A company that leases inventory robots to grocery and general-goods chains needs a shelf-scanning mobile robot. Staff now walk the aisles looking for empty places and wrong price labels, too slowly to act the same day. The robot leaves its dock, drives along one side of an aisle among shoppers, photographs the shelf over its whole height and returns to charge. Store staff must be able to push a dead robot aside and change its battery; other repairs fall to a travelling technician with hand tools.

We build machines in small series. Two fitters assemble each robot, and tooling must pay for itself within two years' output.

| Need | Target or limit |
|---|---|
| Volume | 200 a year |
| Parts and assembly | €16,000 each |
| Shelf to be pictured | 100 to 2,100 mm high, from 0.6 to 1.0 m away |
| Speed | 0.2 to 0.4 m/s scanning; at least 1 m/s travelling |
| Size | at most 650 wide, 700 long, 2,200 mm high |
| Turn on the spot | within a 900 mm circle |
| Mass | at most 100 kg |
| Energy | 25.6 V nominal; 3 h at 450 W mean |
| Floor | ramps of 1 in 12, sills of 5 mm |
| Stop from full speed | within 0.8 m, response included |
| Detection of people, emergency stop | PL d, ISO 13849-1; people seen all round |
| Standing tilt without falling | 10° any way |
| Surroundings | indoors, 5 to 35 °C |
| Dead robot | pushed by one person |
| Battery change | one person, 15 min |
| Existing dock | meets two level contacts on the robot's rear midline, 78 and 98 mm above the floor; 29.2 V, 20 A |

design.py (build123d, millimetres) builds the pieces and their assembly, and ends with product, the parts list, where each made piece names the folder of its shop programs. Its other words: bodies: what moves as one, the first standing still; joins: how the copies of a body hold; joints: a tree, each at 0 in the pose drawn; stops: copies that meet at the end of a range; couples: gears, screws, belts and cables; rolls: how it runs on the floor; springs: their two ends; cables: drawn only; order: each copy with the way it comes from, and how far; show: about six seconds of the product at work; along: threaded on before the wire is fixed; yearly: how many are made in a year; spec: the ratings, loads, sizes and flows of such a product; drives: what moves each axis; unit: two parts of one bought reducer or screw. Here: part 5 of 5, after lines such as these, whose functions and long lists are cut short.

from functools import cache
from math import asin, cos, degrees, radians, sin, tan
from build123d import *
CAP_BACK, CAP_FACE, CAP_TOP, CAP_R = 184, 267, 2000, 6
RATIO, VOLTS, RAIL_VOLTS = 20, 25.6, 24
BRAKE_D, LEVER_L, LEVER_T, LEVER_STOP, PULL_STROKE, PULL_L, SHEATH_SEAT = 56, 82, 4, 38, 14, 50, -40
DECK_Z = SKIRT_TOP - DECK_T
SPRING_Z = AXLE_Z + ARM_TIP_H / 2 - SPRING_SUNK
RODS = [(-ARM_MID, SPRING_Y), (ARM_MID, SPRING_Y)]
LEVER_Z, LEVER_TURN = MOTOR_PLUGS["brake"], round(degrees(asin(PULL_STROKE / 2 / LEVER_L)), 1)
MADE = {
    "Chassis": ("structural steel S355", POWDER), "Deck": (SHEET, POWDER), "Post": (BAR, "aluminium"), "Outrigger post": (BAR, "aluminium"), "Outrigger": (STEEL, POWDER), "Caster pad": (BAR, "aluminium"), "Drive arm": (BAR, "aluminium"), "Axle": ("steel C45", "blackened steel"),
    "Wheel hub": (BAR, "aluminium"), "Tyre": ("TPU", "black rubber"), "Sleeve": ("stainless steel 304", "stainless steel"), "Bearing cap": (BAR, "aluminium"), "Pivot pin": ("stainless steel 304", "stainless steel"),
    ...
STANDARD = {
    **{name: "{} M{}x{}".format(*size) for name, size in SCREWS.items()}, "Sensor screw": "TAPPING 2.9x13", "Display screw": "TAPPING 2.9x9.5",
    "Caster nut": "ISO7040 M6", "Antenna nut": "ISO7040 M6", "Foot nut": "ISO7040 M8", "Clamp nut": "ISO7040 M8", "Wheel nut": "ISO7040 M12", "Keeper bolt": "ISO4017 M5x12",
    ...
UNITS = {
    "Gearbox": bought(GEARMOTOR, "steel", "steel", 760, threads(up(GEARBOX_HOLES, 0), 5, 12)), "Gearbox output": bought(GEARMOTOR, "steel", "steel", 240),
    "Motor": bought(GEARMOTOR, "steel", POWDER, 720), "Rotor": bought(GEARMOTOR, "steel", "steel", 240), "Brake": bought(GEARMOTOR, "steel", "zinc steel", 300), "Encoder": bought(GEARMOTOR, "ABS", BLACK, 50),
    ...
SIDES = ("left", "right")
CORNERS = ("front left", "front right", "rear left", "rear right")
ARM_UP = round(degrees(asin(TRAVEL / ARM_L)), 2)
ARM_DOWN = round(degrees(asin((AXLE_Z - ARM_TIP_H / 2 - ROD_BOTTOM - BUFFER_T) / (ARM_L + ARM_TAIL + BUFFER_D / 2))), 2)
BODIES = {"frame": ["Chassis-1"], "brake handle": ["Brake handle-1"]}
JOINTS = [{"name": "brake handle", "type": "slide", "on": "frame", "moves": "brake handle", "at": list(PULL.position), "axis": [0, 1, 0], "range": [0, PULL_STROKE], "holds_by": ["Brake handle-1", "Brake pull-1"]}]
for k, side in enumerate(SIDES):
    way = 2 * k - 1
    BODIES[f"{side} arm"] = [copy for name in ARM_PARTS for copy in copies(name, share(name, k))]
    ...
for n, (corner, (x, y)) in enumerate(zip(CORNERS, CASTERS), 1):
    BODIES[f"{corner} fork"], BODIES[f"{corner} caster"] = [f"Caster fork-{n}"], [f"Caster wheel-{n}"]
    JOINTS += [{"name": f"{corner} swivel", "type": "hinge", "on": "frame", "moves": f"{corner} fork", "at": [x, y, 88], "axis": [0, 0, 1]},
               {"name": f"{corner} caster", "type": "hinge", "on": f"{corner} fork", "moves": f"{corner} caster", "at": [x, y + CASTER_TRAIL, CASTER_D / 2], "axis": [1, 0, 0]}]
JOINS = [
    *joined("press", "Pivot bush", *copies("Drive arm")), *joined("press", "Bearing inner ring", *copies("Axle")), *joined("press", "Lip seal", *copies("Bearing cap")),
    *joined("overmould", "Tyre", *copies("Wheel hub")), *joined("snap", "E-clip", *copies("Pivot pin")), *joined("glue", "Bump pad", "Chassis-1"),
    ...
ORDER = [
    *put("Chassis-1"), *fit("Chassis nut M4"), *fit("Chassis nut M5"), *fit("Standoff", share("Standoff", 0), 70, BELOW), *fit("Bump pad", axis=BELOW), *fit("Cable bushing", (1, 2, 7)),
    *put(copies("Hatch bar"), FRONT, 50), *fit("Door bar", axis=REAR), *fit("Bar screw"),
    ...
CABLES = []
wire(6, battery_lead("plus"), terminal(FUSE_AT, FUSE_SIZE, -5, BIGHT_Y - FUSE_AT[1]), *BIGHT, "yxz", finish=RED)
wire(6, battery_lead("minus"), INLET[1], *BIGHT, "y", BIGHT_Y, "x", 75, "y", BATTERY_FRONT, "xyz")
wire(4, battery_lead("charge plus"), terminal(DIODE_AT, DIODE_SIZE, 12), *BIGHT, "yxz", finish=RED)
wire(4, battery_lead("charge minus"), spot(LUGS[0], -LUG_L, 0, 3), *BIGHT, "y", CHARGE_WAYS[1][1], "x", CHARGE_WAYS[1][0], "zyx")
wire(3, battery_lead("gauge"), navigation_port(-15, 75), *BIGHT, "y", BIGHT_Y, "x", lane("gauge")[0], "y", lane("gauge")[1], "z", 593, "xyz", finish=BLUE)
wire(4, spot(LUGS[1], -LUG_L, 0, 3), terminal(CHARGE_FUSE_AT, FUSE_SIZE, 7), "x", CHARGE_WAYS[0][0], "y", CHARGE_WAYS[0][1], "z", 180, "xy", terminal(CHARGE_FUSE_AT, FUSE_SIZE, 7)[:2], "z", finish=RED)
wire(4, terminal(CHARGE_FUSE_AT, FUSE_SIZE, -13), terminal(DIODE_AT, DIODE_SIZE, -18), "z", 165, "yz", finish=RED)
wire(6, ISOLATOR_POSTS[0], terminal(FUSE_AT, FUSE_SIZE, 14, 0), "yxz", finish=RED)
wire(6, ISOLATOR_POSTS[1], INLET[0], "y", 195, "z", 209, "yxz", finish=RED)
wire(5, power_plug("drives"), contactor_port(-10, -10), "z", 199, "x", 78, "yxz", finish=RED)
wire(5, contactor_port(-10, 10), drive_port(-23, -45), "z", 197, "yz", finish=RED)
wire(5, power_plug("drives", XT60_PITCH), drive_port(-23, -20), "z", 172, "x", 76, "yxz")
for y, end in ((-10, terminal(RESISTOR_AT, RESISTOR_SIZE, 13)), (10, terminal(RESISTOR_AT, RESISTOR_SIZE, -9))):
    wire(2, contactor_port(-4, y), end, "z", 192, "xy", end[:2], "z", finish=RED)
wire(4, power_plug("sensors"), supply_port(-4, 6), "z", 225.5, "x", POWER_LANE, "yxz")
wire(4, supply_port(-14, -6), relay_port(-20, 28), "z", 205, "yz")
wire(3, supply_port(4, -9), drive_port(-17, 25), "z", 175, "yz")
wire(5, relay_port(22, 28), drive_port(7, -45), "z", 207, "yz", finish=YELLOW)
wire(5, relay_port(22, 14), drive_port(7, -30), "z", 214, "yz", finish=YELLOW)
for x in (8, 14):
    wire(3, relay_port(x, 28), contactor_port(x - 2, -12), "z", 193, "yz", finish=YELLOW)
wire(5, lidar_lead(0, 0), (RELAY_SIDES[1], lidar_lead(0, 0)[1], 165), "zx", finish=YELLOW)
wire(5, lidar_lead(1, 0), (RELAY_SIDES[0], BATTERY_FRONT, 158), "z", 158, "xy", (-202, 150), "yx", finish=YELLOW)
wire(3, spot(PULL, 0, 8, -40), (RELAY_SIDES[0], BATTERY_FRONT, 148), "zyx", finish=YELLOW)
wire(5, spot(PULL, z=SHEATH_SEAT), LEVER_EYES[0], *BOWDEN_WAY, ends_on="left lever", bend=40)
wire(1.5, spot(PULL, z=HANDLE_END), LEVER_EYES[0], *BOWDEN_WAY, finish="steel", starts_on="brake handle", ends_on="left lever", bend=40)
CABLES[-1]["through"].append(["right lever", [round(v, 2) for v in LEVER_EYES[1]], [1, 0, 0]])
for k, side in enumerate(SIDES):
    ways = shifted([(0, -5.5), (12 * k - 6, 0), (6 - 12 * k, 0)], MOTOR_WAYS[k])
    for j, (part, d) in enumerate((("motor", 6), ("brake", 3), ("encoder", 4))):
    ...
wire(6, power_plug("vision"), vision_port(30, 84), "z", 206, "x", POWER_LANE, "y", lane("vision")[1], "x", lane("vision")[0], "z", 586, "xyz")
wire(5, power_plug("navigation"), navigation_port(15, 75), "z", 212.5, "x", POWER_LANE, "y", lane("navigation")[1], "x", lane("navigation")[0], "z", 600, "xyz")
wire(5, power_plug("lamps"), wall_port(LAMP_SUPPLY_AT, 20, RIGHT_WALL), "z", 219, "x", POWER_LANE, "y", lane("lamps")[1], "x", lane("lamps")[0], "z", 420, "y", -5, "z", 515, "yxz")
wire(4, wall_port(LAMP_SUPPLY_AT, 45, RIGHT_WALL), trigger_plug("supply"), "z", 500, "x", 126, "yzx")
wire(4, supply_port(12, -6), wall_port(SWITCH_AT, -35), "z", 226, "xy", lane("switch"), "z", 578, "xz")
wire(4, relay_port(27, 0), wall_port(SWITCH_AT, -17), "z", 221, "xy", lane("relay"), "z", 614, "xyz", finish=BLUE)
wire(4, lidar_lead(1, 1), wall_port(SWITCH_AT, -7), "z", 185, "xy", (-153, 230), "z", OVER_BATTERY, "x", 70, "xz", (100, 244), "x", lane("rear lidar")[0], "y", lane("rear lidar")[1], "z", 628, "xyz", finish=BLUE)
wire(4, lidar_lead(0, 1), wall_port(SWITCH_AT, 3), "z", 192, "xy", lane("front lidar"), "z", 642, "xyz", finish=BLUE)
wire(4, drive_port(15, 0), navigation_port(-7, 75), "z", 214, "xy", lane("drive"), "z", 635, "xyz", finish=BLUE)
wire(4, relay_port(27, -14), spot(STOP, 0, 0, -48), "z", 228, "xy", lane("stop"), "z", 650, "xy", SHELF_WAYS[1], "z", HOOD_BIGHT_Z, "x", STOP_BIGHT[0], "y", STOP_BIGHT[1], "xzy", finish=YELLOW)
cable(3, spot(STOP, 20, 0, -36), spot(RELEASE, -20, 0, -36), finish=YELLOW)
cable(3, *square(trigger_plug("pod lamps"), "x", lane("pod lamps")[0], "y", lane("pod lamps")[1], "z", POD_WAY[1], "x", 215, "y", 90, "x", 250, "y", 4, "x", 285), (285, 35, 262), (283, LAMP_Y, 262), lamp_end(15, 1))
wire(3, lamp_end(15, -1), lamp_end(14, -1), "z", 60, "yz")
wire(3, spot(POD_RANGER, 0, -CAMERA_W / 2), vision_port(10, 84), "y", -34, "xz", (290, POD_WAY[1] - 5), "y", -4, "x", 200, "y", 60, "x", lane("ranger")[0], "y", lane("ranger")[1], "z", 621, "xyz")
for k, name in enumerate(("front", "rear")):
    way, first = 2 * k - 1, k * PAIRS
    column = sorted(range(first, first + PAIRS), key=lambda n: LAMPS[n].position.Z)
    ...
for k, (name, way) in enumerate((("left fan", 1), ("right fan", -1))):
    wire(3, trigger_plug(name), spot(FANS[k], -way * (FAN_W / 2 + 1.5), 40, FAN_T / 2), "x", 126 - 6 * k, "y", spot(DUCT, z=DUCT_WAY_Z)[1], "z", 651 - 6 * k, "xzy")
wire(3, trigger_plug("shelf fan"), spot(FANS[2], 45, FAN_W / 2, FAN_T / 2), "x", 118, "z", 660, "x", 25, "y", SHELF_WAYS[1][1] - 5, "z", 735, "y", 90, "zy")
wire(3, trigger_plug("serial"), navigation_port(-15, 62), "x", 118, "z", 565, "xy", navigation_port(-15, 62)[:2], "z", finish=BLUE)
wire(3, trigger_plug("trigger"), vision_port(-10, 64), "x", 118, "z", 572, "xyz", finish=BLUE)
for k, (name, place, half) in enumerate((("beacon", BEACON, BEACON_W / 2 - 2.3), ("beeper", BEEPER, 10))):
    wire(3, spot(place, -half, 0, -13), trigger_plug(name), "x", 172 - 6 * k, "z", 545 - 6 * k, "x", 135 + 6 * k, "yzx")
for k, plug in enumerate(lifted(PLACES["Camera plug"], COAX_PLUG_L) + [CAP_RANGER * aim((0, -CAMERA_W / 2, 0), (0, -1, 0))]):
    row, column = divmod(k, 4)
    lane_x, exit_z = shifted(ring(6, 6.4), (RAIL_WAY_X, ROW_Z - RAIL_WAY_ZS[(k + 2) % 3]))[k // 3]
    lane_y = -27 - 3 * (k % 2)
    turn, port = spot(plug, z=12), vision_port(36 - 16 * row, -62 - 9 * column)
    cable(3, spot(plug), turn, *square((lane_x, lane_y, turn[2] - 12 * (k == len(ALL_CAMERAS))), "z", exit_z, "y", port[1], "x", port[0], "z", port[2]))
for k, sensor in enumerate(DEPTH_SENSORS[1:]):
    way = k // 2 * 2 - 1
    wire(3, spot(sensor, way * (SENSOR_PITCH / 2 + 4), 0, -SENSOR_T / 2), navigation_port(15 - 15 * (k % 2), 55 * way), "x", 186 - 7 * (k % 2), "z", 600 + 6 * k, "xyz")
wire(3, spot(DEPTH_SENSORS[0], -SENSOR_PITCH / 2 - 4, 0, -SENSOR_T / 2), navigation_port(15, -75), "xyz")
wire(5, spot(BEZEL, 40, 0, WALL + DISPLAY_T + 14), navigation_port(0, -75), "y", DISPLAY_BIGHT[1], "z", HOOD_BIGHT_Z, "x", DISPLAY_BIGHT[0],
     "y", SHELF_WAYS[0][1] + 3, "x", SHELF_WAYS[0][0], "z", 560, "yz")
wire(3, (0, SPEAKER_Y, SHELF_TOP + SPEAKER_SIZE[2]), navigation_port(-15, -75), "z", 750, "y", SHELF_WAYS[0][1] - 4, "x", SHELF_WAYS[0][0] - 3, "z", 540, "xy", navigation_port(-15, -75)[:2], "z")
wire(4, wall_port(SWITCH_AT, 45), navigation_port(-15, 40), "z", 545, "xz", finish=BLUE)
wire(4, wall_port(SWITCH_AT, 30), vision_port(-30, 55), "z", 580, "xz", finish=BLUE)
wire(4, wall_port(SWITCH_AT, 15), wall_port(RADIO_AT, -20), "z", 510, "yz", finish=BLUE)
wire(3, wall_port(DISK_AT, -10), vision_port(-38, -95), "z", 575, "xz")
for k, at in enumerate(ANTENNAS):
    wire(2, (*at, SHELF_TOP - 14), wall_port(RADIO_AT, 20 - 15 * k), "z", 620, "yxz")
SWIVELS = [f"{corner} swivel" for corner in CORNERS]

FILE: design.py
product = {
    "name": "Shelf-scanning mobile robot",
    "yearly": 200,
    "pieces": {**{name: {"folder": name.lower().replace(" ", "_"), "material": material, "finish": finish} for name, (material, finish) in MADE.items()},
               **{name: {"bought": size} for name, size in STANDARD.items()}, **UNITS},
    "bodies": BODIES,
    "joins": JOINS,
    "joints": JOINTS,
    "stops": [{"joint": f"{side} arm", "at": at, "between": [f"Drive arm-{n}", f"{stop}-{n}"]} for n, side in enumerate(SIDES, 1) for at, stop in ((ARM_UP, "Bump pad"), (-ARM_DOWN, "Buffer"))]
             + [{"joint": "brake handle", "at": at, "between": ["Brake handle-1", "Brake pull-1"]} for at in (0, PULL_STROKE)],
    "springs": [{"copy": f"Spring-{n}", "from": ["frame", [*at, DECK_Z]], "to": [f"{side} arm", [*at, SPRING_Z]]} for n, (side, at) in enumerate(zip(SIDES, RODS), 1)],
    "couples": [{"follows": f"{side} rotor", "drive": f"{side} wheel", "ratio": RATIO, "between": [f"Rotor-{n}", f"Gearbox output-{n}"], "unit": True} for n, side in enumerate(SIDES, 1)]
               + [{"follows": f"{side} lever", "drive": "brake handle", "ratio": LEVER_TURN / PULL_STROKE, "cable": True} for side in SIDES],
    "drives": [{"joint": f"{side} wheel", "by": [f"Motor-{n}", f"Rotor-{n}"], "rated": 6, "peak": 15, "speed": 900, "brake": True} for n, side in enumerate(SIDES, 1)],
    "rolls": {"along": [0, -1, 0], "wheels": [[f"{side} wheel", f"Tyre-{n}"] for n, side in enumerate(SIDES, 1)] + [[f"{corner} caster", f"Caster wheel-{n}"] for n, corner in enumerate(CORNERS, 1)]},
    "cables": CABLES,
    "order": ORDER,
    "show": [{"light": True, "seconds": 0.5}, {"move": {"roll": 900}, "seconds": 2.5, "steady": True}, {"move": dict.fromkeys(SWIVELS, 180), "seconds": 1},
             {"move": {"roll": 0}, "seconds": 2}],
    "spec": {"size": [None, None, CAP_TOP], "grams": 96000, "volts": VOLTS, "watts": 450, "run_hours": 3}}  # mass, power and run time are estimates
